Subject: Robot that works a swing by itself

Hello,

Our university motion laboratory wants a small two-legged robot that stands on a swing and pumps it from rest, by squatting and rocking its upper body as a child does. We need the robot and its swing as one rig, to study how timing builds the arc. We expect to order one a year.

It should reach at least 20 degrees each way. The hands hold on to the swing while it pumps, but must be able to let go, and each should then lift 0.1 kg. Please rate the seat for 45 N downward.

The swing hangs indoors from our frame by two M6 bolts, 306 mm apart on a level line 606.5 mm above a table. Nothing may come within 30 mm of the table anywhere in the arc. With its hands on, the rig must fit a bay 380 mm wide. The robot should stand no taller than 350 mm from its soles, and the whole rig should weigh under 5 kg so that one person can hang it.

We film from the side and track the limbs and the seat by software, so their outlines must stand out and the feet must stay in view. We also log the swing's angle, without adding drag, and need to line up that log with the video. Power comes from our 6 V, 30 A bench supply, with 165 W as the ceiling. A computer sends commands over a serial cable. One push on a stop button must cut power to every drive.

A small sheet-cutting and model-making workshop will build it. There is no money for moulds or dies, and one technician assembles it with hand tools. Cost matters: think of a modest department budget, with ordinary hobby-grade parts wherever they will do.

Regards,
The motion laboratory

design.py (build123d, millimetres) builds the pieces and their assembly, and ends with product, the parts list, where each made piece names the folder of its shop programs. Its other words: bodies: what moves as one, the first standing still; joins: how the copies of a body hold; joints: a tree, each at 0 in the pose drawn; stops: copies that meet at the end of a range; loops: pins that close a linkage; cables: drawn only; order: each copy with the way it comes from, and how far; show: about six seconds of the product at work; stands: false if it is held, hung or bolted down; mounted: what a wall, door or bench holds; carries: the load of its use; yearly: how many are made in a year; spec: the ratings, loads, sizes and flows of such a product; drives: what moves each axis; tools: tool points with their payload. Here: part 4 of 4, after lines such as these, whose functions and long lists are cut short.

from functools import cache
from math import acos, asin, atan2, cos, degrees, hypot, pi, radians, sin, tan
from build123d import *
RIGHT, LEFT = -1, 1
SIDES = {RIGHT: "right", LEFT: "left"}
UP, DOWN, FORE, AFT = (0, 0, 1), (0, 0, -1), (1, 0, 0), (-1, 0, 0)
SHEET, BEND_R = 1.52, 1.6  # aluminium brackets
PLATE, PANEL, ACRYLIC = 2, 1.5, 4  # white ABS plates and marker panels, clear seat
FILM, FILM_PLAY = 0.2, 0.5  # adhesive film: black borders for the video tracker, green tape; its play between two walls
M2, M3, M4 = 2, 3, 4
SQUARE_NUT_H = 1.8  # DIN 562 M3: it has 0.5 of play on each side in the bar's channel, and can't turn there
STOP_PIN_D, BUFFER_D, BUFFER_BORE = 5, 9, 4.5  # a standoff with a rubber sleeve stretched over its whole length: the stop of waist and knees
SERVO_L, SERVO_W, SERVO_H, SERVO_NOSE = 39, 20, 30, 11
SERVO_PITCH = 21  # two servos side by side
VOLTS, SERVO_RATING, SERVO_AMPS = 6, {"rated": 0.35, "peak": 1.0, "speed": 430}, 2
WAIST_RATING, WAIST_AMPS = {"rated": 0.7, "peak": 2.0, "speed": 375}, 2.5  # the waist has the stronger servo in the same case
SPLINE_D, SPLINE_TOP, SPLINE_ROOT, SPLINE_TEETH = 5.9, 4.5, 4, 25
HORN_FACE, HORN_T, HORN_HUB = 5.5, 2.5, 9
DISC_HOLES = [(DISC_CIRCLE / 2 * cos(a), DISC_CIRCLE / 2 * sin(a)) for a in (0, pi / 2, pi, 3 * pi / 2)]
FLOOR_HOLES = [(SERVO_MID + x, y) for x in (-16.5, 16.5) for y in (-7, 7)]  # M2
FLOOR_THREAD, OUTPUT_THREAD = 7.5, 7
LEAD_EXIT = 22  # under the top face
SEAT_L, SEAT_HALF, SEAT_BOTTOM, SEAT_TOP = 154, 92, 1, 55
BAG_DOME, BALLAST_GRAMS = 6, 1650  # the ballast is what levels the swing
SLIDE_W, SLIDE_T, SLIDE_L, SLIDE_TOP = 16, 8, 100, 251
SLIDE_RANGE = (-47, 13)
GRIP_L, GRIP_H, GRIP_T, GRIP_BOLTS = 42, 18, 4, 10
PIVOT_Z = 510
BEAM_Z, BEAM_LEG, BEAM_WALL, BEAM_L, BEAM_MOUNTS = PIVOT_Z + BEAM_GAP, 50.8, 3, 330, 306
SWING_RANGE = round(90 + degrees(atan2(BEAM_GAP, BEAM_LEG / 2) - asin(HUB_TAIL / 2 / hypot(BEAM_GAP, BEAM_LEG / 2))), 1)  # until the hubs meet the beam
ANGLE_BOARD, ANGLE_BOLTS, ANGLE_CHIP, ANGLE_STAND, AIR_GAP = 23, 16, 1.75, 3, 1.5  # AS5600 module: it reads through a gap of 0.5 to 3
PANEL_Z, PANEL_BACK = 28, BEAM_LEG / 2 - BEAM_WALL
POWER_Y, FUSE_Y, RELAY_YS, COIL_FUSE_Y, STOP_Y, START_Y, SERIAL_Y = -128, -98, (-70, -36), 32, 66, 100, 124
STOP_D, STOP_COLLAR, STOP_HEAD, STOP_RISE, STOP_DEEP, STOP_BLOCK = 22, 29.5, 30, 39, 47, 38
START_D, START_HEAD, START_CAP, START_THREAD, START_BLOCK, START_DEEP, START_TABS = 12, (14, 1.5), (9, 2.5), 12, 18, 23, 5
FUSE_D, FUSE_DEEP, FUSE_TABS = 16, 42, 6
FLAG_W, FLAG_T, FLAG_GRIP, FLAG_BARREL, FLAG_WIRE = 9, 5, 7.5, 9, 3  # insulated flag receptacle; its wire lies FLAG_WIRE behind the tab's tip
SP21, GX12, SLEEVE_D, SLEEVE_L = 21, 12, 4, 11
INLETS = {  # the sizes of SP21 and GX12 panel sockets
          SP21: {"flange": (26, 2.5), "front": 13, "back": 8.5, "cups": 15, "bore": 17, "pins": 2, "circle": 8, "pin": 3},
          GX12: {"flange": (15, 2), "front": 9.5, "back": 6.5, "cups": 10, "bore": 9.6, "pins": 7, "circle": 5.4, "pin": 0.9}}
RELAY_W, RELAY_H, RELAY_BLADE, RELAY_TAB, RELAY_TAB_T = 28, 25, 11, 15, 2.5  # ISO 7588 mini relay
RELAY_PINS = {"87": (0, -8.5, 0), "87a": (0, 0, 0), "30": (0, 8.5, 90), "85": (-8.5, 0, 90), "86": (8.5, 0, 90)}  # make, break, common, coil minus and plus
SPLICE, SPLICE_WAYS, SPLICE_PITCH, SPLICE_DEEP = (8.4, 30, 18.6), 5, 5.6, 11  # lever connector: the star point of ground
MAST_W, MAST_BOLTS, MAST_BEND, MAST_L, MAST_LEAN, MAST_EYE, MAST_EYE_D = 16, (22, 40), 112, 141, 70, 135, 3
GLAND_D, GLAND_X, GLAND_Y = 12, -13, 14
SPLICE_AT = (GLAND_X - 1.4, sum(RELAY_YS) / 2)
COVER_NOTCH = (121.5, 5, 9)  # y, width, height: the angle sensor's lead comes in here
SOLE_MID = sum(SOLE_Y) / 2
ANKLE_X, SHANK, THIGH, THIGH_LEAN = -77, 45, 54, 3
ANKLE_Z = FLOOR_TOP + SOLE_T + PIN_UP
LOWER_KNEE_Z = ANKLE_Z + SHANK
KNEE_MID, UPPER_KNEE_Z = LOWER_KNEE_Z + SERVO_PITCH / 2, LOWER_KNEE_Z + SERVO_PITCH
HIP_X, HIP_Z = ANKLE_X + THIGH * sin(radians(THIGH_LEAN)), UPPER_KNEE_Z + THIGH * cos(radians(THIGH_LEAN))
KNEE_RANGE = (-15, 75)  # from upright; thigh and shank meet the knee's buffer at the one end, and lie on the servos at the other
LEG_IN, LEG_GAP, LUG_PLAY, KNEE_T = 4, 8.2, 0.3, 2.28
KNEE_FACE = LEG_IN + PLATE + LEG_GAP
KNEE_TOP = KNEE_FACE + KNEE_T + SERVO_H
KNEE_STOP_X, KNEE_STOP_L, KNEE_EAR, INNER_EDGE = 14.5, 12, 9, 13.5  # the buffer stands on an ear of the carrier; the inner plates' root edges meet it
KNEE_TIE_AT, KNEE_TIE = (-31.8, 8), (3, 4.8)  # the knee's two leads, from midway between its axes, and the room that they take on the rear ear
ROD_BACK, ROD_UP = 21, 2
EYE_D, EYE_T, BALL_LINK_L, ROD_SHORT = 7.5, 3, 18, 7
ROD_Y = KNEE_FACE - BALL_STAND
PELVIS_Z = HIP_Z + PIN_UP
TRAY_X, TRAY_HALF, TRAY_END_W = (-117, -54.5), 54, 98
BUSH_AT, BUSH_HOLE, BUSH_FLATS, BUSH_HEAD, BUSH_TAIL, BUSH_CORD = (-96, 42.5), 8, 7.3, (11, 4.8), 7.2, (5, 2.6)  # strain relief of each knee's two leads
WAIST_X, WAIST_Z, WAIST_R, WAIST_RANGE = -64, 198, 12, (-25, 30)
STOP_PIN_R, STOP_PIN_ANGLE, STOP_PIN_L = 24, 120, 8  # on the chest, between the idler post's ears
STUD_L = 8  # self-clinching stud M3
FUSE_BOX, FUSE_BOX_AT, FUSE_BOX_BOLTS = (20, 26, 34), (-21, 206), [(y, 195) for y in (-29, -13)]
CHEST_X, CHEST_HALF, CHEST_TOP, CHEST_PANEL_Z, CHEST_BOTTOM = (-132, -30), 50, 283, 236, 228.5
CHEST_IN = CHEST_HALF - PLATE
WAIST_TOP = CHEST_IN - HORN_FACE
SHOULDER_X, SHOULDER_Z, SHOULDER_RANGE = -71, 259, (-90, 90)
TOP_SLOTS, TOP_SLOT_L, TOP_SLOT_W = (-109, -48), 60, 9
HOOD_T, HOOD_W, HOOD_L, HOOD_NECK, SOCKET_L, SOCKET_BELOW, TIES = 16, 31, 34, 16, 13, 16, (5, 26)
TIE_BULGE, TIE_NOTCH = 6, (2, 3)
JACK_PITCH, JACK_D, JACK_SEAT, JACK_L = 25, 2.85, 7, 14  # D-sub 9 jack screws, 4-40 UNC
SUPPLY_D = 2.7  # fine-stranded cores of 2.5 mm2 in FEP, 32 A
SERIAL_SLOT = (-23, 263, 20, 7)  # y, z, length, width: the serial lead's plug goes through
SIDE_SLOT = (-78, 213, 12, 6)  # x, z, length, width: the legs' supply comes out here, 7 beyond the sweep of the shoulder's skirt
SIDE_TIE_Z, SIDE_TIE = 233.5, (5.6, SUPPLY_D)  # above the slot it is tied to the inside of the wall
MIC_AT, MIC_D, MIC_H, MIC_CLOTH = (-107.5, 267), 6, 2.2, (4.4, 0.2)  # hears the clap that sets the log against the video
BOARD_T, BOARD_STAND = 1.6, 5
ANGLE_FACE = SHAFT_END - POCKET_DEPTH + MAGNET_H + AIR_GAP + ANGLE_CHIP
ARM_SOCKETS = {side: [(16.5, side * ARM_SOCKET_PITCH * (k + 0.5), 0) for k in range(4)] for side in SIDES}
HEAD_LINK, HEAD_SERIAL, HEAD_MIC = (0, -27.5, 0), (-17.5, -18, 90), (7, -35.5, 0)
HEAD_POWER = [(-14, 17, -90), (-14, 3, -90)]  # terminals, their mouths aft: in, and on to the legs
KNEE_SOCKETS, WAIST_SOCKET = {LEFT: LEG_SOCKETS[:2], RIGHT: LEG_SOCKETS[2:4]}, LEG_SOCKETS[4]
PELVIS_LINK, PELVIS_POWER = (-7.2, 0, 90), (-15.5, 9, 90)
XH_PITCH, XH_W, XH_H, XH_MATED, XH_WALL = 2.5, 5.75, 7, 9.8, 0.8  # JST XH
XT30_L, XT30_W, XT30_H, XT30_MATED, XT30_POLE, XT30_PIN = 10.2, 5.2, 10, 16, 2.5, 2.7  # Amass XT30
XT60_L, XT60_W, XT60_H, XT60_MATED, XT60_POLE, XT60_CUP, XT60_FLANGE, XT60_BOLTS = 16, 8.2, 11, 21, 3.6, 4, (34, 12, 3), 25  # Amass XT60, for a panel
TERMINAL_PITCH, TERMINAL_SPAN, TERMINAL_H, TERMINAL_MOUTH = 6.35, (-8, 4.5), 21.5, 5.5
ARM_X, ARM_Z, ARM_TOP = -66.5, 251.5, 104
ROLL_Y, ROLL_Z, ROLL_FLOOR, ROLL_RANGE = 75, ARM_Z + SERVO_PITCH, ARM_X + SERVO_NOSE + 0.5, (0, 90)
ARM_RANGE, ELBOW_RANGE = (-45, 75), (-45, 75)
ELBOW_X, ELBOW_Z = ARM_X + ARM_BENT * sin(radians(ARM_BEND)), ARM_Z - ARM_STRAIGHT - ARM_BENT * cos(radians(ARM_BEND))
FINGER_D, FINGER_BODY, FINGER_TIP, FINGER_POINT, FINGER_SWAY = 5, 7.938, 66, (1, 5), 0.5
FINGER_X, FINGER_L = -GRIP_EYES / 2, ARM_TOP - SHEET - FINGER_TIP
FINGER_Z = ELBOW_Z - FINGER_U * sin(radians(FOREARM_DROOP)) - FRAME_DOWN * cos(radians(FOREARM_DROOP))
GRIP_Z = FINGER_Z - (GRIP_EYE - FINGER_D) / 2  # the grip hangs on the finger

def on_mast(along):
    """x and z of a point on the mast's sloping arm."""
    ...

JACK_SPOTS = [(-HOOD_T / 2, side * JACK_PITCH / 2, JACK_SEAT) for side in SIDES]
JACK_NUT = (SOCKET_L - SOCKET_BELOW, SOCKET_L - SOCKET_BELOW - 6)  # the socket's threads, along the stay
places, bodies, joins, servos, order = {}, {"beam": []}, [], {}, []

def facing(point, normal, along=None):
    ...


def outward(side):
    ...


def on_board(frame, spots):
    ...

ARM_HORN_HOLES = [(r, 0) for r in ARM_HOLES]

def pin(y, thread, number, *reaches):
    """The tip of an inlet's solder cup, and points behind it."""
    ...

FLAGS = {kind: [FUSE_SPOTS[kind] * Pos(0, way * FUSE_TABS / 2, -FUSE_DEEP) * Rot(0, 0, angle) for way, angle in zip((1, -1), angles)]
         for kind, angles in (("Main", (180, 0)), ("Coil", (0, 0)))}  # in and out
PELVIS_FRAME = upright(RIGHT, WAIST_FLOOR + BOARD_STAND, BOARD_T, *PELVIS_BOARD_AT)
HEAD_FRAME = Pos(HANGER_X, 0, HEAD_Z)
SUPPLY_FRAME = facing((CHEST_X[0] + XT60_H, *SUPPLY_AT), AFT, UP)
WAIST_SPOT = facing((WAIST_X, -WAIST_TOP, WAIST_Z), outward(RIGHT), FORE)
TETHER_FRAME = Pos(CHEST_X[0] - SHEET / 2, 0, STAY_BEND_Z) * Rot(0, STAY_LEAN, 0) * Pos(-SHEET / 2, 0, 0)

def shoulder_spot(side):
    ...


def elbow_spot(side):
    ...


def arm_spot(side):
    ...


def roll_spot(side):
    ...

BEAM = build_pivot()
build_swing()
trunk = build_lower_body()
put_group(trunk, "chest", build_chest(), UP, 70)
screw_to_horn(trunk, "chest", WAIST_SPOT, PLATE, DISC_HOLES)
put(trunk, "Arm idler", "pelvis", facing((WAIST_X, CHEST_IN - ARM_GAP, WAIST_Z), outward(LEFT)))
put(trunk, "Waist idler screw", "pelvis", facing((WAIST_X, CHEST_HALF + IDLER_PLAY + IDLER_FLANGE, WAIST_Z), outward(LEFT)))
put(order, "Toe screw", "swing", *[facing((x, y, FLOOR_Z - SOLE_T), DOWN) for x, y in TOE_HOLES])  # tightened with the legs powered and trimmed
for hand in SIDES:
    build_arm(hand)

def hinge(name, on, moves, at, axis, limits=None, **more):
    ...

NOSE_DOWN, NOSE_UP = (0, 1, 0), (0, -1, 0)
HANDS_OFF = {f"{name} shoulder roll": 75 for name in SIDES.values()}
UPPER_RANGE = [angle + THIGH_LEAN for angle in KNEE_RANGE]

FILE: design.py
def leg_pins(side):
    """Ankle, lower knee, upper knee and hip, then the balls behind them."""
    pins = [(ANKLE_X, ANKLE_Z, ROD_UP), (ANKLE_X, LOWER_KNEE_Z, ROD_UP), (ANKLE_X, UPPER_KNEE_Z, -ROD_UP), (HIP_X, HIP_Z, -ROD_UP)]
    return [(x, side * SOLE_MID, z) for x, z, _ in pins], [(x - ROD_BACK, side * ROD_Y, z + up) for x, z, up in pins]


# The swing is free until it is above the level; the controller pumps it to 40 degrees at most.
# Both feet are bolted down and both legs get the same pulses, so the two knee blocks move as one body; the left ankle and hip close the chain
right_pins, right_balls = leg_pins(RIGHT)
left_pins, left_balls = leg_pins(LEFT)
joints = [
    hinge("swing", "beam", "swing", (0, 0, PIVOT_Z), NOSE_UP, (-SWING_RANGE, SWING_RANGE), holds_by="load"),
    hinge("right ankle", "swing", "right shank", right_pins[0], NOSE_DOWN),
    hinge("right lower knee", "right shank", "knees", right_pins[1], NOSE_UP, KNEE_RANGE, after=HANDS_OFF),
    hinge("right upper knee", "knees", "right thigh", right_pins[2], NOSE_UP, UPPER_RANGE, after=HANDS_OFF),
    hinge("right hip", "right thigh", "pelvis", right_pins[3], NOSE_DOWN),
    hinge("right shank rod", "swing", "right shank rod", right_balls[0], NOSE_DOWN),
    hinge("right thigh rod", "knees", "right thigh rod", right_balls[2], NOSE_UP),
    hinge("left lower knee", "knees", "left shank", left_pins[1], NOSE_DOWN, KNEE_RANGE, after=HANDS_OFF),
    hinge("left upper knee", "knees", "left thigh", left_pins[2], NOSE_UP, UPPER_RANGE, after=HANDS_OFF),
    hinge("left shank rod", "swing", "left shank rod", left_balls[0], NOSE_DOWN),
    hinge("left thigh rod", "knees", "left thigh rod", left_balls[2], NOSE_UP),
    hinge("waist", "pelvis", "chest", (WAIST_X, 0, WAIST_Z), NOSE_DOWN, WAIST_RANGE, after=HANDS_OFF)]
loops = [{"between": pair, "at": at, "axis": NOSE_DOWN} for pair, at in (
    (["right shank rod", "knees"], right_balls[1]), (["right thigh rod", "pelvis"], right_balls[3]),
    (["left shank rod", "knees"], left_balls[1]), (["left thigh rod", "pelvis"], left_balls[3]),
    (["left shank", "swing"], left_pins[0]), (["left thigh", "pelvis"], left_pins[3]))]
# Without power the servos give way, braked by the shorted rail to about 250 degrees a second. The chest leans until its buffer meets an ear of the idler post.
# Legs that fold land with their webs' rests on the servos: 80 N on a rest, 3 degrees of give, and 50 N at most in a rear link, whose tab yields at 240.
# Legs that tip the other way meet the knees' buffers with 30 N.
stops = [*[{"joint": "swing", "at": way * SWING_RANGE, "between": ["Hub-1", BEAM]} for way in (-1, 1)],
         *[{"joint": "waist", "at": limit, "between": ["Waist buffer-1", "Idler post-1"]} for limit in WAIST_RANGE]]
for number, (hand, side_name) in enumerate(SIDES.items(), 1):
    let_go = {"after": {f"{side_name} shoulder roll": 75}}
    clear_of_bar = {"after": let_go["after"] | {f"{side_name} shoulder pitch": 90}}
    joints += [
        hinge(f"{side_name} shoulder pitch", "chest", f"{side_name} shoulder", (SHOULDER_X, hand * CHEST_IN, SHOULDER_Z), NOSE_UP, SHOULDER_RANGE, **let_go),
        hinge(f"{side_name} shoulder roll", f"{side_name} shoulder", f"{side_name} shoulder block", (ROLL_FLOOR - SERVO_H, hand * ROLL_Y, ROLL_Z), (hand, 0, 0), ROLL_RANGE),
        hinge(f"{side_name} upper arm", f"{side_name} shoulder block", f"{side_name} upper arm", (ARM_X, hand * ARM_TOP, ARM_Z), NOSE_UP, ARM_RANGE, **clear_of_bar),
        hinge(f"{side_name} elbow", f"{side_name} upper arm", f"{side_name} forearm", (ELBOW_X, hand * ARM_TOP, ELBOW_Z), NOSE_UP, ELBOW_RANGE, **let_go),
        {"name": f"{side_name} grip", "type": "slide", "on": "swing", "moves": f"{side_name} grip", "at": (0, hand * (SEAT_HALF - SLIDE_T / 2), GRIP_Z), "axis": UP,
         "range": list(SLIDE_RANGE), "holds_by": [f"Grip-{number}", f"Finger-{number}"], **let_go}]
    for k, (level, link, limits) in enumerate((("lower", "shank", KNEE_RANGE), ("upper", "thigh", UPPER_RANGE)), 2 * number - 1):
        knee = f"{side_name} {level} knee"
        stops += [{"joint": knee, "at": limits[0], "between": [f"Inner {link}-{number}", f"Knee buffer-{number}"]},
                  {"joint": knee, "at": limits[1], "between": [f"Knee rest-{k}", servos[knee][0]]}]


# ---------------------------------------------------------------- the show

def stance(swing, squat, rock, shrug):
    """Joint values with both fingers in their grips: the forearms keep their tilt, and the grips slide."""
    def turned(x, z, angle):
        return x * cos(radians(angle)) - z * sin(radians(angle)), x * sin(radians(angle)) + z * cos(radians(angle))
    chain = [turned(0, SHANK, -squat), (0, SERVO_PITCH), turned(HIP_X - ANKLE_X, HIP_Z - UPPER_KNEE_Z, squat), (WAIST_X - HIP_X, WAIST_Z - HIP_Z),
             turned(SHOULDER_X - WAIST_X, SHOULDER_Z - WAIST_Z, -rock), turned(ARM_X - SHOULDER_X, ARM_Z - SHOULDER_Z, shrug - rock)]
    x, z = ANKLE_X + sum(link[0] for link in chain), ANKLE_Z + sum(link[1] for link in chain)
    reach = hypot(ELBOW_X - ARM_X, ELBOW_Z - ARM_Z)
    lean = asin((ELBOW_X - x) / reach)
    lift = degrees(lean - asin((ELBOW_X - ARM_X) / reach))
    values = {"swing": swing, "waist": rock}
    for name in SIDES.values():
        values |= {f"{name} lower knee": squat, f"{name} upper knee": squat, f"{name} shoulder pitch": shrug, f"{name} upper arm": lift + rock - shrug,
                   f"{name} elbow": -lift, f"{name} grip": max(z - reach * cos(lean) - ELBOW_Z, SLIDE_RANGE[0])}
    return {joint: round(value, 2) for joint, value in values.items()}


PERIOD, ARC, SQUAT, ROCK = 1.33, 26, 50, 12  # the loaded swing's own period in seconds, and degrees


def pumping(turns=3, frames=24):
    """It rises as it passes the bottom, sinks as it turns at each end, and leans back while the seat runs forward.

    Rocking starts the swing from rest; at this arc a turn gains 0.19 J of the 1.4 J in it."""
    for k in range(1, turns * frames + 1):
        phase, strength = 2 * pi * k / frames, min(1, 1.5 * sin(pi * k / (turns * frames)))
        squat, rock = SQUAT * strength * (1 - sin(2 * phase)) / 2, -ROCK * strength * cos(phase)
        yield {"move": stance(ARC * strength * sin(phase), squat, rock, rock), "seconds": round(PERIOD / frames, 3), "steady": True}


def both(**values):
    return {f"{name} {joint.replace('_', ' ')}": value for joint, value in values.items() for name in SIDES.values()}


def squatting(squats):
    return [{"move": stance(0, squat, 0, 0), "seconds": 0.06, "steady": True} for squat in squats]


DEEP = 62.4  # in this squat the grips rest on their slides' lower stops, and the hands can let go
show = [*pumping(),
        *squatting(DEEP * k / 9 for k in range(1, 10)),
        {"move": both(shoulder_roll=25), "seconds": 0.2},
        {"move": both(shoulder_roll=70, shoulder_pitch=35, elbow=45), "seconds": 0.5},
        {"move": stance(0, DEEP, 0, 0) | both(shoulder_roll=25), "seconds": 0.5},
        {"move": both(shoulder_roll=0), "seconds": 0.2},
        *squatting(DEEP * k / 9 for k in range(8, -1, -1))]

# ---------------------------------------------------------------- cables
# Rail    Source                                     Volts  Current                       Way
# +6V     30 A bench supply, power inlet on the beam   6    5 A pumping, 26.5 A all       30 A inlet, 20 A fuse, two 40 A relays in series, 2.5 mm2 tether,
#                                                           stalled (12 x 2 A + 2.5 A)    XT60 on the back (30 A), 32 A terminal of the head board; 0.4 V lost at stall
# +6V     second terminal of the head board            6    3 A pumping, 10.5 A stalled   2.5 mm2, 15 A fuse, XT30 (15 A) of the pelvis board
# coils   behind the 20 A fuse                         6    2 x 0.27 A                    2.5 mm2 to a 2 A fuse, then 0.5 mm2; one NC contact (10 A) of the stop button to each coil
# +5V     computer, serial inlet on the beam; or the   5    0.1 A                         beige tether, controller and sensors; from the computer it stays on at a stop
#         head board's regulator, each through a diode
#
# The supply's limit is 1.5 times the main fuse and opens it within seconds; the fuse bears every servo starting at once.
#
# Load or sensor            Driver or input                         Cable
# 8 arm servos              their own bridges; pulses D2 to D9      three cores of 0.2 mm2 to a socket of the head board, behind a 2 A resettable fuse each
# 4 knee, 1 waist servo     their own bridges; D10 to D13, A0       seven-core link to the pelvis board, three cores to its socket, behind a 2 A fuse each (waist 2.6 A)
# swing angle sensor        A6; fed from the controller's own +5V   three cores to the serial inlet's cups, on through the seven-core beige tether
# start button on the beam  A2                                      two cores to the serial inlet's cups and on likewise; the computer's plug leaves these three pins free
# inertial sensor           A4, A5 (I2C)                            soldered to the head board
# microphone                A3                                      two cores to the head board
# stop button               drops both relays; A7 reads the rail    either relay alone cuts all drives
#
# When it drops, the second relay's break contact shorts the servos' rail, and each motor brakes through the diodes of its bridge (0.35 A in a knee).
# After a stop the controller sends no pulses until the start button is pressed, and then wakes the servos one after another.
# Every lead that crosses a joint is longer than the joint's whole range asks. The tether's slack stands in a bow in the middle plane, between the bars,
# and its crown hangs from the mast on a rubber thread

def course(runs, widest):
    """Body, point, heading and a side direction along a way with rounded corners; runs are (body, corner, corner, ...)."""
    owners, corners = zip(*[(body, Vector(point)) for body, *points in runs for point in points])
    sides = [b - a for a, b in zip(corners, corners[1:])]
    turns = [0, *[tan(radians(a.get_angle(b)) / 2) for a, b in zip(sides, sides[1:])], 0]
    radii = [side.length / (a + b) for side, a, b in zip(sides, turns, turns[1:])]
    cuts = [0, *[turn * min(a, b, widest) for turn, a, b in zip(turns[1:], radii, radii[1:])], 0]
    across = sides[0].cross(sides[1]).normalized()
    for k, side in enumerate(sides):
        way = side.normalized()
        if cuts[k]:
            across = across.rotate(Axis((0, 0, 0), sides[k - 1].cross(side)), sides[k - 1].get_angle(side))
        ends = [(owners[k], corners[k] + way * cuts[k]), (owners[k + 1], corners[k + 1] - way * cuts[k + 1])]
        if side.length - cuts[k] - cuts[k + 1] < 1:
            ends = ends[1:] if k == len(sides) - 1 else ends[:1]
        elif k and not cuts[k]:
            ends = ends[1:]
        yield from [(body, point, way, across) for body, point in ends]


def lead(d, finishes, *runs, widest=100):
    """One cable, or several cores that lie together."""
    spread = d / 2 / sin(pi / len(finishes)) if len(finishes) > 1 else 0
    for k, finish in enumerate(finishes):
        through = [(body, point + across.rotate(Axis((0, 0, 0), way), 360 * k / len(finishes)) * spread, way) for body, point, way, across in course(runs, widest)]
        cables.append({"d": d, "finish": finish, "through": [[body, [round(v, 2) for v in point], [round(v, 3) for v in way]] for body, point, way in through]})


def off_plug(frame, spot, *reaches, height=XH_MATED, along=0):
    """Points on the way into a plug, the last on its back."""
    return [(frame * Pos(*spot[:2]) * Rot(0, 0, spot[2]) * Pos(along, 0, BOARD_T + height + reach)).position for reach in (*reaches, 0)]


def off_servo(spot, *reaches):
    """Points on the way out of a servo, the first in its nose."""
    return [(spot * Pos(SERVO_NOSE + reach, 0, -LEAD_EXIT)).position for reach in (-1.5, *reaches)]


def on_tether(*points):
    return [(TETHER_FRAME * Pos(point)).position for point in points]


def blade(relay, name, height, shift=0):
    """The tip of a relay's blade, and the point over it at that height above the beam's underside."""
    x, y, _ = RELAY_PINS[name]
    return [(PANEL_BACK - RELAY_W / 2 + x + shift, RELAY_YS[relay] + y, BEAM_Z + z) for z in (BEAM_WALL + RELAY_TAB + RELAY_H + RELAY_BLADE, height)]


def splice(way, height):
    """The floor of one mouth of the ground splice, and a point over it."""
    return [(SPLICE_AT[0], SPLICE_AT[1] + way * SPLICE_PITCH, BEAM_Z + z) for z in (BEAM_WALL + SPLICE[2] - SPLICE_DEEP, height)]


def off_flag(spot, reach):
    return [(spot * Pos(x, 0, -FLAG_WIRE)).position for x in (0, reach)]


def off_contact(x, end, level):
    """A terminal of the stop button's upper or lower contact, and a point before it."""
    return [(x, STOP_Y + end * (STOP_BLOCK / 2 + out), PANEL_AT + 5 * level) for out in (0, COIL_BEND)]


def off_terminal(spot, pole, reach):
    """A point before a terminal's mouth, and the floor of the mouth; pole 1 is plus."""
    return [(on_board(HEAD_FRAME, [spot])[0] * Pos(pole * TERMINAL_PITCH / 2, TERMINAL_SPAN[0] - out, TERMINAL_MOUTH)).position for out in (reach, -3)]


def on_supply(pole, *heights):
    """Points on the axis of one pole of the socket on the back."""
    return [(SUPPLY_FRAME * Pos(-pole * XT60_POLE, 0, z)).position for z in heights]


def bow(x, gland, y, outer=0):
    """From under a gland aft and over the crown, where the three cables are laced together."""
    return ("beam", (x, gland - outer, 488 - outer)), ("swing", (-58, (gland + y - outer) / 2, 488), (CROWN[0] + 20, y, CROWN[1]), (CROWN[0] - 40, y, CROWN[1]), (-152, y, 466))


cables = []
SERIAL_D, PIGTAIL_D, COIL_D, CORE_D, MIC_CORE_D = 4.5, 2, 1.5, 1.1, 0.8
SUPPLY_BEND, COIL_BEND = 8.5, 5
LOW, MIDDLE, HIGH = 68, 71.5, 75  # the layers in which wires cross over the relays
RED, DARK, BLUE, PURPLE, PALE, BEIGE = (f"{colour} rubber" for colour in ("#b02436", "#1c1a22", "#2f4fa8", "#5b2a6e", "#d8d2cc", "#a8917a"))
PANEL_AT = BEAM_Z + PANEL_Z
MAST_TIP = (PANEL_BACK + on_mast(MAST_EYE)[0], BEAM_Z + on_mast(MAST_EYE)[1])
CROWN = (MAST_TIP[0], 525)
REAR_SLOT, FRONT_SLOT = TOP_SLOTS
FUSE_X, FUSE_FOOT = TRAY_X[0] + SHEET + FUSE_BOX[0] / 2, FUSE_BOX_AT[1] - FUSE_BOX[2] / 2

# Supply: inlet, main fuse and both relays; ground by way of the splice, which also takes the brake contact
FLAG_OUT = off_flag(FLAGS["Main"][1], FLAG_BARREL + SUPPLY_BEND)
MINUS_CUP = pin(POWER_Y, SP21, 1, 14)
for colour, corners in ((RED, [*pin(POWER_Y, SP21, 0, PANEL_BACK - INLETS[SP21]["cups"] - FLAG_OUT[0].X), off_flag(FLAGS["Main"][0], 0)[0]]),
                        (RED, [*FLAG_OUT, (FLAG_OUT[1].X, FLAG_OUT[1].Y, BEAM_Z + MIDDLE), *blade(0, "87", MIDDLE, -1.4)[::-1]]),
                        (RED, blade(0, "30", MIDDLE) + blade(1, "87", MIDDLE)[::-1]),
                        (DARK, [*MINUS_CUP, (*MINUS_CUP[1][:2], BEAM_Z + 48), *splice(-2, 48)[::-1]]),
                        (DARK, blade(1, "87a", MIDDLE) + splice(0, MIDDLE)[::-1])):
    lead(SUPPLY_D, [colour], ("beam", *corners), widest=SUPPLY_BEND)

# Down the tether, under the plug's upper tie to the socket on the back, and up to the head board
for pole, colour, start, loop in ((1, RED, blade(1, "30", MIDDLE), [(-166, 16, 290), (-168, 18, 258)]), (-1, DARK, splice(2, 48), [(-163, 20, 293), (-164, 18, 264)])):
    x = GLAND_X + pole * 1.4
    lead(SUPPLY_D, [colour], ("beam", *start, (x, -GLAND_Y, start[-1][2])), *bow(x, -GLAND_Y, -2.8 - pole * 1.4, pole * 1.4),
         ("chest", (-85, -3 - pole * 1.6, 400), (-86, 9 - pole * 1.6, 326),
          *on_tether(*[(x - HOOD_T / 2, (HOOD_NECK + TIE_BULGE) / 2 - pole * 1.4, TIES[1] + x * 0.5) for x in (14, -20)]), *loop, *on_supply(pole, XT60_MATED + 13, XT60_MATED)))
    mouth = off_terminal(HEAD_POWER[0], pole, 9)
    lead(SUPPLY_D, [colour], ("chest", *on_supply(pole, -XT60_CUP, -XT60_CUP - 11 - 2 * pole), (mouth[0].X, mouth[0].Y, 274), *mouth))

# Coils of the relays: through their own fuse and one contact of the stop button each, and back to the splice
COIL_IN, COIL_OUT = (off_flag(spot, height - PANEL_Z) for spot, height in zip(FLAGS["Coil"], (HIGH, 44)))
FEED = off_contact(-6, 1, 1)
lead(SUPPLY_D, [RED], ("beam", *blade(0, "87", HIGH, 1.4), *COIL_IN[::-1]), widest=SUPPLY_BEND)
lead(COIL_D, [RED], ("beam", *COIL_OUT, (*FEED[1][:2], COIL_OUT[1].Z), *FEED[::-1]), widest=COIL_BEND)
lead(COIL_D, [RED], ("beam", *off_contact(-4, 1, 1), *off_contact(-4, 1, -1)[::-1]))
for relay, level, height in ((0, -1, MIDDLE), (1, 1, LOW)):
    contact, coil = off_contact(level - 5, -1, level), blade(relay, "86", height)
    lead(COIL_D, [RED], ("beam", *contact, (*contact[1][:2], coil[1][2]), (coil[1][0], 0, coil[1][2]), *coil[::-1]), widest=COIL_BEND)
    lead(COIL_D, [DARK], ("beam", *blade(relay, "85", LOW), *splice(level, LOW)[::-1]), widest=COIL_BEND)

# Supply of the legs: between the hangers, down the inside of the wall under its tie, out past the waist's axis, the red core by way of its fuse.
# Plus is the XT30's upper pole.
for pole, colour, way_in in ((1, RED, [(-110, -53, 188), (FUSE_X - 1, -42, 179), (FUSE_X - 1, -22, 179), (FUSE_X - 1, -22, FUSE_FOOT)]),
                             (-1, DARK, [(-98, -55, 190), *off_plug(PELVIS_FRAME, PELVIS_POWER, 20, height=XT30_MATED, along=-XT30_POLE)])):
    x, wall, mouth = SIDE_SLOT[0] - pole * 1.4, SUPPLY_D / 2 + 0.05 - CHEST_IN, off_terminal(HEAD_POWER[1], pole, 9)
    lead(SUPPLY_D, [colour], ("chest", *mouth[::-1], (mouth[0].X, mouth[0].Y, 268), (x, mouth[0].Y - 2, 262), (x, -12, 244), (x, wall, 244), (x, wall, SIDE_TIE_Z + 2), (x, wall, 216), (x, -53, 208)),
         ("pelvis", *way_in), widest=10)
lead(SUPPLY_D, [RED], ("pelvis", (FUSE_X - 7, -14, FUSE_FOOT), (FUSE_X - 7, -14, 174), (FUSE_X - 7, -44, 175), *off_plug(PELVIS_FRAME, PELVIS_POWER, 9, height=XT30_MATED, along=XT30_POLE)))

# Signals: tether and its pigtail, swing angle, start button, microphone, link to the pelvis board
lead(SERIAL_D, [BEIGE],
     ("beam", (PANEL_BACK - INLETS[GX12]["cups"], SERIAL_Y, PANEL_AT), (GLAND_X, SERIAL_Y, PANEL_AT), (GLAND_X, SERIAL_Y - 28, PANEL_AT + 26), (GLAND_X, GLAND_Y, PANEL_AT + 26), (GLAND_X, GLAND_Y, PANEL_AT)), *bow(GLAND_X, GLAND_Y, SERIAL_D / 2),
     ("chest", (-104, 6, 412), (-104, 3, 385), *on_tether((-HOOD_T / 2, 0, HOOD_L + 22), (-HOOD_T / 2, 0, SOCKET_L - SOCKET_BELOW + HOOD_L))))
cables.append({"d": 1.2, "finish": DARK, "through": [[body, [round(x, 2), 0, round(z, 2)], DOWN] for body, (x, z) in (("beam", MAST_TIP), ("swing", CROWN))]})  # the rubber thread
lead(PIGTAIL_D, [BLUE], ("chest", *on_tether((-HOOD_T / 2, 0, -SOCKET_BELOW), (-HOOD_T / 2, 0, -SOCKET_BELOW - 6)), (-147, SERIAL_SLOT[0] + 5, SERIAL_SLOT[1]),
                         (REAR_SLOT - 1, SERIAL_SLOT[0] + 5, SERIAL_SLOT[1]), (REAR_SLOT - 1, SERIAL_SLOT[0] + 5, 308), *off_plug(HEAD_FRAME, HEAD_SERIAL, 8.5)))
for k, colour in ((-1, DARK), (0, PALE), (1, RED)):
    pad, low, high = (k * 2.54, ANGLE_FACE + BOARD_T / 2, PIVOT_Z - ANGLE_BOARD / 2), PIVOT_Z - ANGLE_BOARD / 2 - 10 - 1.6 * k, BEAM_Z + BEAM_WALL + COVER_NOTCH[2] / 2 + 1.6 * k
    lead(CORE_D, [colour], ("beam", pad, (*pad[:2], low), *[(x, COVER_NOTCH[0], z) for x, z in ((-32 - 1.6 * k, low), (-32 - 1.6 * k, high), (-16 - k, high))], *pin(SERIAL_Y, GX12, 5 + k, 6)[::-1]))
for way, colour, cup in ((1, BLUE, 3), (-1, DARK, 4)):
    tab = [(BEAM_LEG / 2 - START_DEEP - out, START_Y + way * START_TABS / 2, PANEL_AT) for out in (0, 6 - way)]
    lead(CORE_D, [colour], ("beam", *tab, *pin(SERIAL_Y, GX12, cup, 9 - way)[::-1]))
for way, colour in ((1, PALE), (-1, DARK)):
    flat_on_wall = [(MIC_AT[0] + MIC_D / 2 - 0.3, MIC_AT[1]), (-100, MIC_AT[1]), (-95, 288)]
    lead(MIC_CORE_D, [colour], ("chest", *[(x + way * 0.45 * bool(k), -CHEST_HALF - FILM - MIC_CORE_D / 2, z - way * 0.45) for k, (x, z) in enumerate(flat_on_wall)],
                                (-88 + way * 0.45, -50, 308), *off_plug(HEAD_FRAME, HEAD_MIC, 8, along=way * XH_PITCH / 2)))
lead(PIGTAIL_D, [PURPLE], ("chest", *off_plug(HEAD_FRAME, HEAD_LINK, 8)[::-1], (REAR_SLOT, -26, 307), (REAR_SLOT, -26, 258), (-100, 12, 244), (-70, 0, 205)),
     ("pelvis", (-84, 0, 184), (-104, -6, 167), (-104, -37, 167), *off_plug(PELVIS_FRAME, PELVIS_LINK, 8)))

# Servos: ground, +6V and pulse
lead(CORE_D, [DARK, RED, PURPLE], ("pelvis", *off_servo(WAIST_SPOT, 6), (-48, LEAD_EXIT - WAIST_TOP, 184), (-50, -36, 182), *off_plug(PELVIS_FRAME, WAIST_SOCKET, 7)))
for hand, side_name in SIDES.items():
    def sided(*points):
        return [(x, hand * y, z) for x, y, z in points]
    pitch, upper, roll, elbow = ARM_SOCKETS[hand]
    block, column = f"{side_name} shoulder block", KNEE_SOCKETS[hand]
    lead(CORE_D, [DARK, RED, BLUE], ("chest", *off_servo(shoulder_spot(hand), 13), *sided((FRONT_SLOT + 1, 18, 292), (FRONT_SLOT + 4, 6, 311)), *off_plug(HEAD_FRAME, pitch, 12)))
    lead(CORE_D, [DARK, RED, BLUE], (block, *off_servo(roll_spot(hand), 5.5), *sided((-63, 58.8, 258), (-75, 58.8, 258), (-73, 58.5, 290))), ("chest", *sided((-60, 44, 312), (-58, 26, 314)), *off_plug(HEAD_FRAME, roll, 10)))
    lead(CORE_D, [DARK, RED, PURPLE], (block, *off_servo(arm_spot(hand), 8), *sided((-47.5, 61, 251.5), (-44, 60, 222), (-64, 60, 226), (-57, 58.5, 258), (-57, 58.5, 288))),
         ("chest", *sided((-47, 42, 306), (-51, 18, 313)), *off_plug(HEAD_FRAME, upper, 10)))
    lead(CORE_D, [DARK, RED, PALE], (f"{side_name} forearm", *off_servo(elbow_spot(hand), 6)), (f"{side_name} upper arm", *sided((-61, 75, 198), (-65, 106, 204), (-67, 106, 218), (-69, 77, 228), (-84, 72, 234), (-84, 59, 244))),
         (f"{side_name} shoulder", *sided((-81, 58.5, 292))), ("chest", *sided((-77, 56, 313), (-70, 32, 313)), *off_plug(HEAD_FRAME, elbow, 8)))
    # A knee's two leads run back between its servos to their tie, and rise behind the web's sweep to the strain relief, 72 free where 66 is asked
    for z, socket_at, shift in ((LOWER_KNEE_Z, column[0], 1), (UPPER_KNEE_Z, column[1], -1)):
        spot, floor = facing((ANKLE_X, hand * KNEE_TOP, z), outward(hand), FORE), PELVIS_Z + 13 - 1.5 * shift
        nose, valley, face = ANKLE_X + SERVO_NOSE + 5, KNEE_MID - 1.25 * shift, KNEE_TOP + 2.4
        tie_x, tie_y, bush_x = ANKLE_X + KNEE_TIE_AT[0], KNEE_FACE + KNEE_T + KNEE_TIE[1] / 2 - 1.2 * shift, BUSH_AT[0] - 1.2 * shift * hand
        across = [(-108, 30, floor), (-108, -36, floor), (-96, -50, floor + 4)] if hand == LEFT else []
        lead(CORE_D, [DARK, PURPLE, BLUE],
             ("knees", *off_servo(spot, 5), *sided((nose, KNEE_TOP - 8, valley), (nose, face, valley), (tie_x, face, valley), (tie_x, tie_y, valley), (tie_x, tie_y, 86))),
             (f"{side_name} thigh rod", *sided((bush_x - 9, 47 - shift, 104 + shift))),
             ("pelvis", *sided((bush_x, BUSH_AT[1], PELVIS_Z - BUSH_TAIL - 1), (bush_x, BUSH_AT[1], floor)), *across, *off_plug(PELVIS_FRAME, socket_at, 10 + 4 * hand)), widest=6)

# ---------------------------------------------------------------- pieces

def made(material, finish, *names):
    return {name: {"folder": name.lower().replace(" ", "_"), "material": material, "finish": finish} for name in names}


def standard(size, *names, finish="zinc steel"):
    return {name: {"bought": size, "finish": finish} for name in names}


def unit(name, material, finish, grams, *threads):
    return {"bought": name, "material": material, "finish": finish, "grams": grams, **({"threads": list(threads)} if threads else {})}


def thread(d, pitch, start, end, male=False):
    return {"male": male, "d": d, "pitch": pitch, "from": start, "to": end}


def horn_threads(holes):
    return [thread(M2, 0.4, (x, y, HORN_FACE), (x, y, HORN_FACE - HORN_T)) for x, y in holes]


SERVO, WAIST_SERVO = (f"digital hobby servo for robots, case 39 x 20 x 30 without ears, tapped floor, metal gears, {VOLTS} V, {amps} A stall, {rating['peak']:g} N m, {60 / rating['speed']:.2f} s, 180 deg"
                      for amps, rating in ((SERVO_AMPS, SERVO_RATING), (WAIST_AMPS, WAIST_RATING)))
SERVO_THREADS = [thread(d, pitch, (x, y, -SERVO_H), (x, y, FLOOR_THREAD - SERVO_H)) for d, pitch, holes in ((M3, 0.5, [(0, 0)]), (M2, 0.4, FLOOR_HOLES)) for x, y in holes]
SPLINE_THREAD = thread(M3, 0.5, (0, 0, SPLINE_TOP), (0, 0, SPLINE_TOP - OUTPUT_THREAD))
BALL_LINK = "ball link M2 with 4.8 mm ball"
SLIDE = "miniature ball slide 16 x 100, stroke 60, with end stops"
STOP = "emergency stop button 22 mm, 30 mm head, twist release, 2 NC, 10 A each"
POWER_INLET = "round panel socket M21, keyed, 2 pins of 30 A"
SERIAL_INLET = "round panel socket M12, 7 pins of 3 A"
START = "stainless push button M12 x 0.75, momentary, 1 NO, 2 A, with solder tabs"
MAIN_FUSE, COIL_FUSE = (f"panel fuse holder M16, 30 A, with fuse 6.3 x 32, {amps} A, 32 V" for amps in (20, 2))
CREAM, WHITE, BLACK, NYLON = "#e6dccb plastic", "#f3ebe6 plastic", "#17151a plastic", "natural white nylon"

pieces = {
    **made("aluminium 6063-T6", "aluminium", "Beam", "Bar"),
    **made("aluminium 6061-T6", "aluminium", "Bearing block", "Hub", "Finger"),
    **made("stainless steel 303", "stainless steel", "Shaft", "Axle"),
    **made("brass C360", "brass", "Knee idler", "Arm idler"),
    **made("aluminium 5052-H32", "aluminium", "Sensor bracket", "Sole", "Left yoke", "Right yoke", "Knee carrier", "Waist post", "Shoulder hanger", "Tether stay",
           "Right shoulder carrier", "Left shoulder carrier", "Right forearm", "Left forearm", "Tether mast", "Seat cleat", "Foot plate", "Idler post"),
    **made("aluminium 5052-H32", "#e6dccb paint", "Pelvis tray", "Right shoulder bracket", "Left shoulder bracket"),
    **made("acrylic", "clear", "Seat floor", "Seat side"),
    **made("acetal (POM)", CREAM, "Grip", "Inlet bracket"),

    **made("ABS", CREAM, "Outer thigh", "Inner thigh", "Outer shank", "Inner shank", "Leg web", "Outer arm", "Inner arm", "Arm web",
           "Chest side", "Idler chest side", "Chest top", "Chest front", "Chest back", "Box floor", "Box side", "Box end"),
    **made("ABS", WHITE, "Pelvis panel", "Forearm panel", "Hand panel"),
    **made("ABS", BLACK, "Box rim", "Rim spigot", "Back cover"),
    **made("PA12", "#d9d6d0 plastic", "Beam cover"),
    **made("rubber NR", "black rubber", "Knee rest"),
    **made("PET", BLACK, "Bar strip", "Seat border", "Inner border", "Floor border", "Box side border", "Box end border", "Sole border", "Thigh border", "Shank border",
           "Pelvis border", "Chest border", "Waist border", "Shoulder border", "Arm border", "Forearm border", "Hand border"),
    **made("PET", "#92cc62 plastic", "Floor tape", "Lead tape", "Elbow tape"),
    **made("PET", "#44652f plastic", "Shoulder tape"),
    **made("FR4", "green plastic", "Head board", "Pelvis board"),
    "Servo case": unit(SERVO, "pa6, glass-filled", "#1d1b1e plastic", 48, *SERVO_THREADS),
    "Servo output": unit(SERVO, "brass", "brass", 1.5, SPLINE_THREAD),
    "Waist servo case": unit(WAIST_SERVO, "pa6, glass-filled", "#1d1b1e plastic", 56, *SERVO_THREADS),
    "Waist servo output": unit(WAIST_SERVO, "steel", "steel", 1.5, SPLINE_THREAD),
    "Waist horn": unit(WAIST_SERVO, "aluminium", "aluminium", 2, *horn_threads(DISC_HOLES)),
    "Arm horn": unit(SERVO, "aluminium", "aluminium", 1.3, *horn_threads(ARM_HORN_HOLES)),
    "Disc horn": unit(SERVO, "aluminium", "aluminium", 2, *horn_threads(DISC_HOLES)),
    "Ball link": unit(BALL_LINK, "pa6", "black plastic", 0.3, thread(M2, 0.4, (BALL_LINK_L, 0, 0), (ROD_SHORT - 1.5, 0, 0))),
    "Link ball": unit(BALL_LINK, "brass", "nickel", 0.5),
    "Slide rail": unit(SLIDE, "aluminium", "aluminium", 14),
    "Slide runner": unit(SLIDE, "aluminium", "aluminium", 13, *[thread(M3, 0.5, (0, SLIDE_T, z), (0, SLIDE_T - 3, z)) for z in (GRIP_Z - GRIP_BOLTS / 2, GRIP_Z + GRIP_BOLTS / 2)]),
    "Ballast": unit("ballast bag, sand and steel shot in white cloth", "sand and steel shot", "white plastic", BALLAST_GRAMS),
    "Controller": unit("Arduino Nano module, 5 V", "FR4", "#27408b plastic", 7),
    "Inertial sensor": unit("gyro and accelerometer module MPU-6050, I2C, 5 V", "FR4", "#6b3a1a plastic", 1.5),
    "Microphone": unit("electret microphone capsule 6 x 2.2, with leads, -42 dB, 0.5 mA", "aluminium", "black plastic", 0.2),
    "Leg fuse holder": unit("blade fuse holder with cover and 15 A fuse", "pa6", "black plastic", 12,
                            *[thread(M3, 0.5, (0, y - FUSE_BOX_AT[0], z - FUSE_BOX_AT[1]), (FLOOR_THREAD, y - FUSE_BOX_AT[0], z - FUSE_BOX_AT[1])) for y, z in FUSE_BOX_BOLTS]),
    **{f"{kind} {half}": unit(f"JST XH {half}, {ways} ways, keyed, 3 A", "pa66", finish, 0.12 * ways)
       for kind, ways in (("Servo", 3), ("Link", 7), ("Serial", 8), ("Microphone", 2)) for half, finish in (("socket", NYLON), ("plug", "black plastic"))},
    "Power socket": unit("XT30 board socket, keyed, 15 A", "pa66", "#a02028 plastic", 0.8),
    "Power plug": unit("XT30 cable plug, keyed, 15 A", "pa66", "#a02028 plastic", 0.9),
    "Supply socket": unit("XT60 panel socket with flange, keyed, 30 A", "pa66", "#cdb98a plastic", 5,
                          *[thread(M3, 0.5, (x, 0, XT60_H - PLATE), (x, 0, XT60_H - PLATE - XT60_FLANGE[2])) for x in (-XT60_BOLTS / 2, XT60_BOLTS / 2)]),
    "Supply plug": unit("XT60 cable plug, keyed, 30 A", "pa66", "#cdb98a plastic", 3.5),
    "Supply terminal": unit("board terminal block, 2 poles at 6.35, 4 mm2, 32 A", "pa66", "#1c1f3a plastic", 5),
    "Tether plug": unit("D-sub 9 cable plug with hood", "ABS", "#a8977c plastic", 12),
    "Jack screw": unit("D-sub jack screw 4-40 x 14", "zinc steel", "nickel", 1.8, thread(JACK_D, 0.635, (0, 0, -JACK_L), (0, 0, 5 - JACK_L), True)),
    "Tether socket": unit("D-sub 9 cable socket with short hood and jack nuts", "zinc steel", "nickel", 8, *[thread(JACK_D, 0.635, *[(x, y, z) for z in JACK_NUT]) for x, y, _ in JACK_SPOTS]),
    **{name: unit("releasable cable tie 2.5 x 160, nylon, 80 N", "pa66", NYLON, 0.4) | {"flexible": True} for name in ("Lower tie", "Upper tie")},
    **{name: unit("cable tie 2.5 x 100, nylon, 80 N", "pa66", finish, 0.3) | {"flexible": True} for name, finish in (("Knee tie", "black plastic"), ("Supply tie", NYLON))},
    **{name: unit(f"round standoff M3 x {length}, tapped through, outside 5, steel", "zinc steel", "zinc steel", length / 10, thread(M3, 0.5, (0, 0, 0), (0, 0, length)))
       for name, length in (("Waist stop pin", STOP_PIN_L), ("Knee stop pin", KNEE_STOP_L))},
    **{name: unit(f"rubber sleeve {BUFFER_BORE} x {BUFFER_D} x {length}", "rubber", "black rubber", length / 20)
       for name, length in (("Waist buffer", STOP_PIN_L), ("Knee buffer", KNEE_STOP_L))},
    "Angle sensor": unit("magnetic angle sensor module AS5600, 23 x 23, analogue output, 5 V", "FR4", WHITE, 2),
    "Magnet": unit("disc magnet 6 x 2.5, magnetised across", "neodymium", "nickel", 0.5),
    "Angle sensor spacer": unit("round spacer M3 x 3, bore 3.2, outside 6, nylon", "pa6", NYLON, 0.07),
    "Stop button": unit(STOP, "pa6", "black plastic", 14, thread(STOP_D, 1.5, (0, 0, -13), (0, 0, -0.5), True)),
    "Stop button head": unit(STOP, "pa6", "red plastic", 9),
    "Stop button nut": unit(STOP, "pa6", "grey plastic", 4, thread(STOP_D, 1.5, (0, 0, 0), (0, 0, 6))),
    "Stop button contacts": unit(STOP, "pa6", "grey plastic", 28),
    "Start button": unit(START, "stainless steel 304", "stainless steel", 5, thread(START_D, 0.75, (0, 0, -START_THREAD), (0, 0, 0), True)),
    "Start button cap": unit(START, "stainless steel 304", "stainless steel", 0.8),
    "Start button nut": unit(START, "brass", "nickel", 1.1, thread(START_D, 0.75, (0, 0, 0), (0, 0, 3))),
    "Stop relay": unit("mini ISO relay with mounting tab, changeover contact 40 A make, 30 A break at 14 V DC, coil 6 V 0.27 A with diode", "pbt", "black plastic", 33),
    "Relay socket": unit("plug-on socket for a mini ISO relay, keyed, 5 crimped receptacles, 40 A", "pa66", "black plastic", 12),
    "Flag receptacle": unit("fully insulated flag receptacle 6.3 x 0.8, crimped, 30 A", "pa66", "#2f4fa8 plastic", 1.2),
    "Cup sleeve": unit("heat-shrink sleeve 4.8 x 11", "rubber", "black rubber", 0.07),
    "Ground splice": unit("lever splicing connector, 5 wires to 4 mm2, 32 A", "PC", "grey plastic", 4),
    **{name: unit(fuse, "pbt", "black plastic", 15, thread(FUSE_D, 1, (0, 0, -10), (0, 0, -0.5), True)) for name, fuse in (("Main fuse holder", MAIN_FUSE), ("Coil fuse holder", COIL_FUSE))},
    **{name: unit(fuse, "pbt", "black plastic", 0.6, thread(FUSE_D, 1, (0, 0, 0), (0, 0, 3))) for name, fuse in (("Fuse holder nut", MAIN_FUSE), ("Coil fuse nut", COIL_FUSE))},
    "Power inlet": unit(POWER_INLET, "zinc alloy", "nickel", 19, thread(SP21, 1, (0, 0, 0), (0, 0, INLETS[SP21]["front"]), True)),
    "Power inlet nut": unit(POWER_INLET, "brass", "nickel", 2.4, thread(SP21, 1, (0, 0, 0), (0, 0, 2))),
    "Serial inlet": unit(SERIAL_INLET, "zinc alloy", "nickel", 6, thread(GX12, 1, (0, 0, 0), (0, 0, INLETS[GX12]["front"]), True)),
    "Serial inlet nut": unit(SERIAL_INLET, "brass", "nickel", 1, thread(GX12, 1, (0, 0, 0), (0, 0, 2))),
    **standard("GLAND M12", "Gland", finish="grey plastic"),
    "Gland nut": unit("gland lock nut M12 x 1.5, nylon", "pa6", "grey plastic", 0.6, thread(GLAND_D, 1.5, (0, 0, 0), (0, 0, 4))),
    "Head board spacer": unit("round spacer M3 x 5, bore 3.2, outside 6, nylon", "pa6", NYLON, 0.12),
    "Pelvis board standoff": unit("hexagon standoff M2 x 5, female-female, 4 across flats, brass", "brass", "brass", 0.49,
                                  *[thread(M2, 0.4, (0, 0, end), (0, 0, BOARD_STAND / 2)) for end in (0, BOARD_STAND)]),
    "Strain relief": unit("strain relief bushing, hole 8 x 7.3, flat cord 5 x 2.6", "pa6", "black plastic", 0.56),  # the cores pass its hole before they go into their plugs
    "Hub pin": unit("slotted spring pin ISO 8752 3 x 20, heavy duty, 6.32 kN", "spring steel", "oiled spring steel", 0.66) | {"flexible": True},
    **standard("BEARING 608", "Bearing inner ring", "Bearing outer ring", finish="steel"),
    **standard(f"ROD M2x{SHANK - 2 * ROD_SHORT}", "Shank rod"),
    **standard(f"ROD M2x{THIGH - 2 * ROD_SHORT}", "Thigh rod"),
    **standard("CLINCH M3", "Clinch nut"),
    **standard(f"STUD M3x{STUD_L}", "Post stud", "Finger stud"),
    **standard("ISO7089 M2", "Board washer"),
    **standard("ISO7089 M3", "Seat washer", "Relay washer", "Knee idler washer"),
    **standard("ISO4032 M2", "Rod nut", "Yoke ball nut"),
    **standard("ISO7045 M2x4", "Horn screw", "Pelvis board screw"),
    **standard("ISO7045 M2x6", "Case screw", "Axle screw"),
    **standard("ISO7045 M2x8", "Ball screw", "Knee case screw"),
    **standard("ISO7045 M2x10", "Yoke ball screw"),
    **{name: unit("flanged button head screw M3 x 8, flange 6.9", "steel", "blackened steel", 0.7, thread(M3, 0.5, (0, 0, -8), (0, 0, 0), True)) for name in ("Centre screw", "Stop pin screw")},
    "Slide nut": unit("square nut DIN 562 M3", "zinc steel", "zinc steel", 0.33, thread(M3, 0.5, (0, 0, 0), (0, 0, SQUARE_NUT_H))),
    **standard("ISO7380 M3x5", "Yoke screw", "Hanger screw", "Stay screw"),
    **standard("ISO7380 M3x6", "Slide screw", "Bracket screw", "Mast screw", "Idler post screw", "Supply socket screw"),
    **standard("ISO7380 M3x8", "Inlet screw", "Grip screw", "Angle sensor screw", "Relay screw", "Cleat screw", "Waist idler screw", "Knee stop screw", "Cover screw"),
    **standard("ISO7380 M3x10", "Fuse holder screw"),
    **standard("ISO7380 M3x12", "Seat screw", "Head board screw"),
    **standard("ISO7380 M3x14", "Arm idler screw"),
    **standard("ISO7380 M3x20", "Knee idler screw"),
    **standard("ISO4762 M3x10", "Hub screw"),
    **standard("ISO4762 M4x10", "Block screw"),
    **standard("ISO10642 M3x6", "Sole screw"),
    **standard("ISO10642 M3x10", "Box screw"),
    **standard("ISO10642 M3x12", "Toe screw", "Foot plate screw"),
    **standard("ISO4032 M3", "Box nut", "Foot plate nut"),
    **standard("ISO10511 M3", "Seat nut", "Post nut"),
}

SEAT_LOAD = 45  # newtons: robot and ballast at the bottom of the widest arc; nobody sits here

product = {
    "name": "Swing-riding biped robot",
    "yearly": 1,
    "pieces": pieces,
    "bodies": bodies,
    "joins": joins,
    "joints": joints,
    "loops": loops,
    "stops": stops,
    # With a load in each hand the deepest squat asks 0.60 N m of each knee axis, 0.30 of each servo; the pumping squat without one asks 0.21.
    # A servo's torque rises by a sixth of its stall a degree, and left is trimmed to right within half a degree: one may carry 0.04 N m more than its share.
    # Leaning back, with both arms and their loads stretched aft, the waist is asked 0.7 N m.
    "drives": [{"joint": joint, "by": pair, **(WAIST_RATING if joint == "waist" else SERVO_RATING)} for joint, pair in servos.items()],
    # A finger only steadies the body
    "tools": [{"on": f"Finger-{number}", "at": (FINGER_X, side * FINGER_TIP, FINGER_Z), "payload_kg": 0.1} for number, side in enumerate(SIDES, 1)],
    "carries": [{"on": ["Seat floor-1"], "newtons": SEAT_LOAD}],
    "cables": cables,
    "order": order,
    "show": show,
    "stands": False,
    "mounted": [BEAM],
    "spec": {"grams": 4100, "volts": VOLTS, "watts": 165, "loads": [{"on": "Seat floor-1", "newtons": SEAT_LOAD, "way": DOWN}]},
}
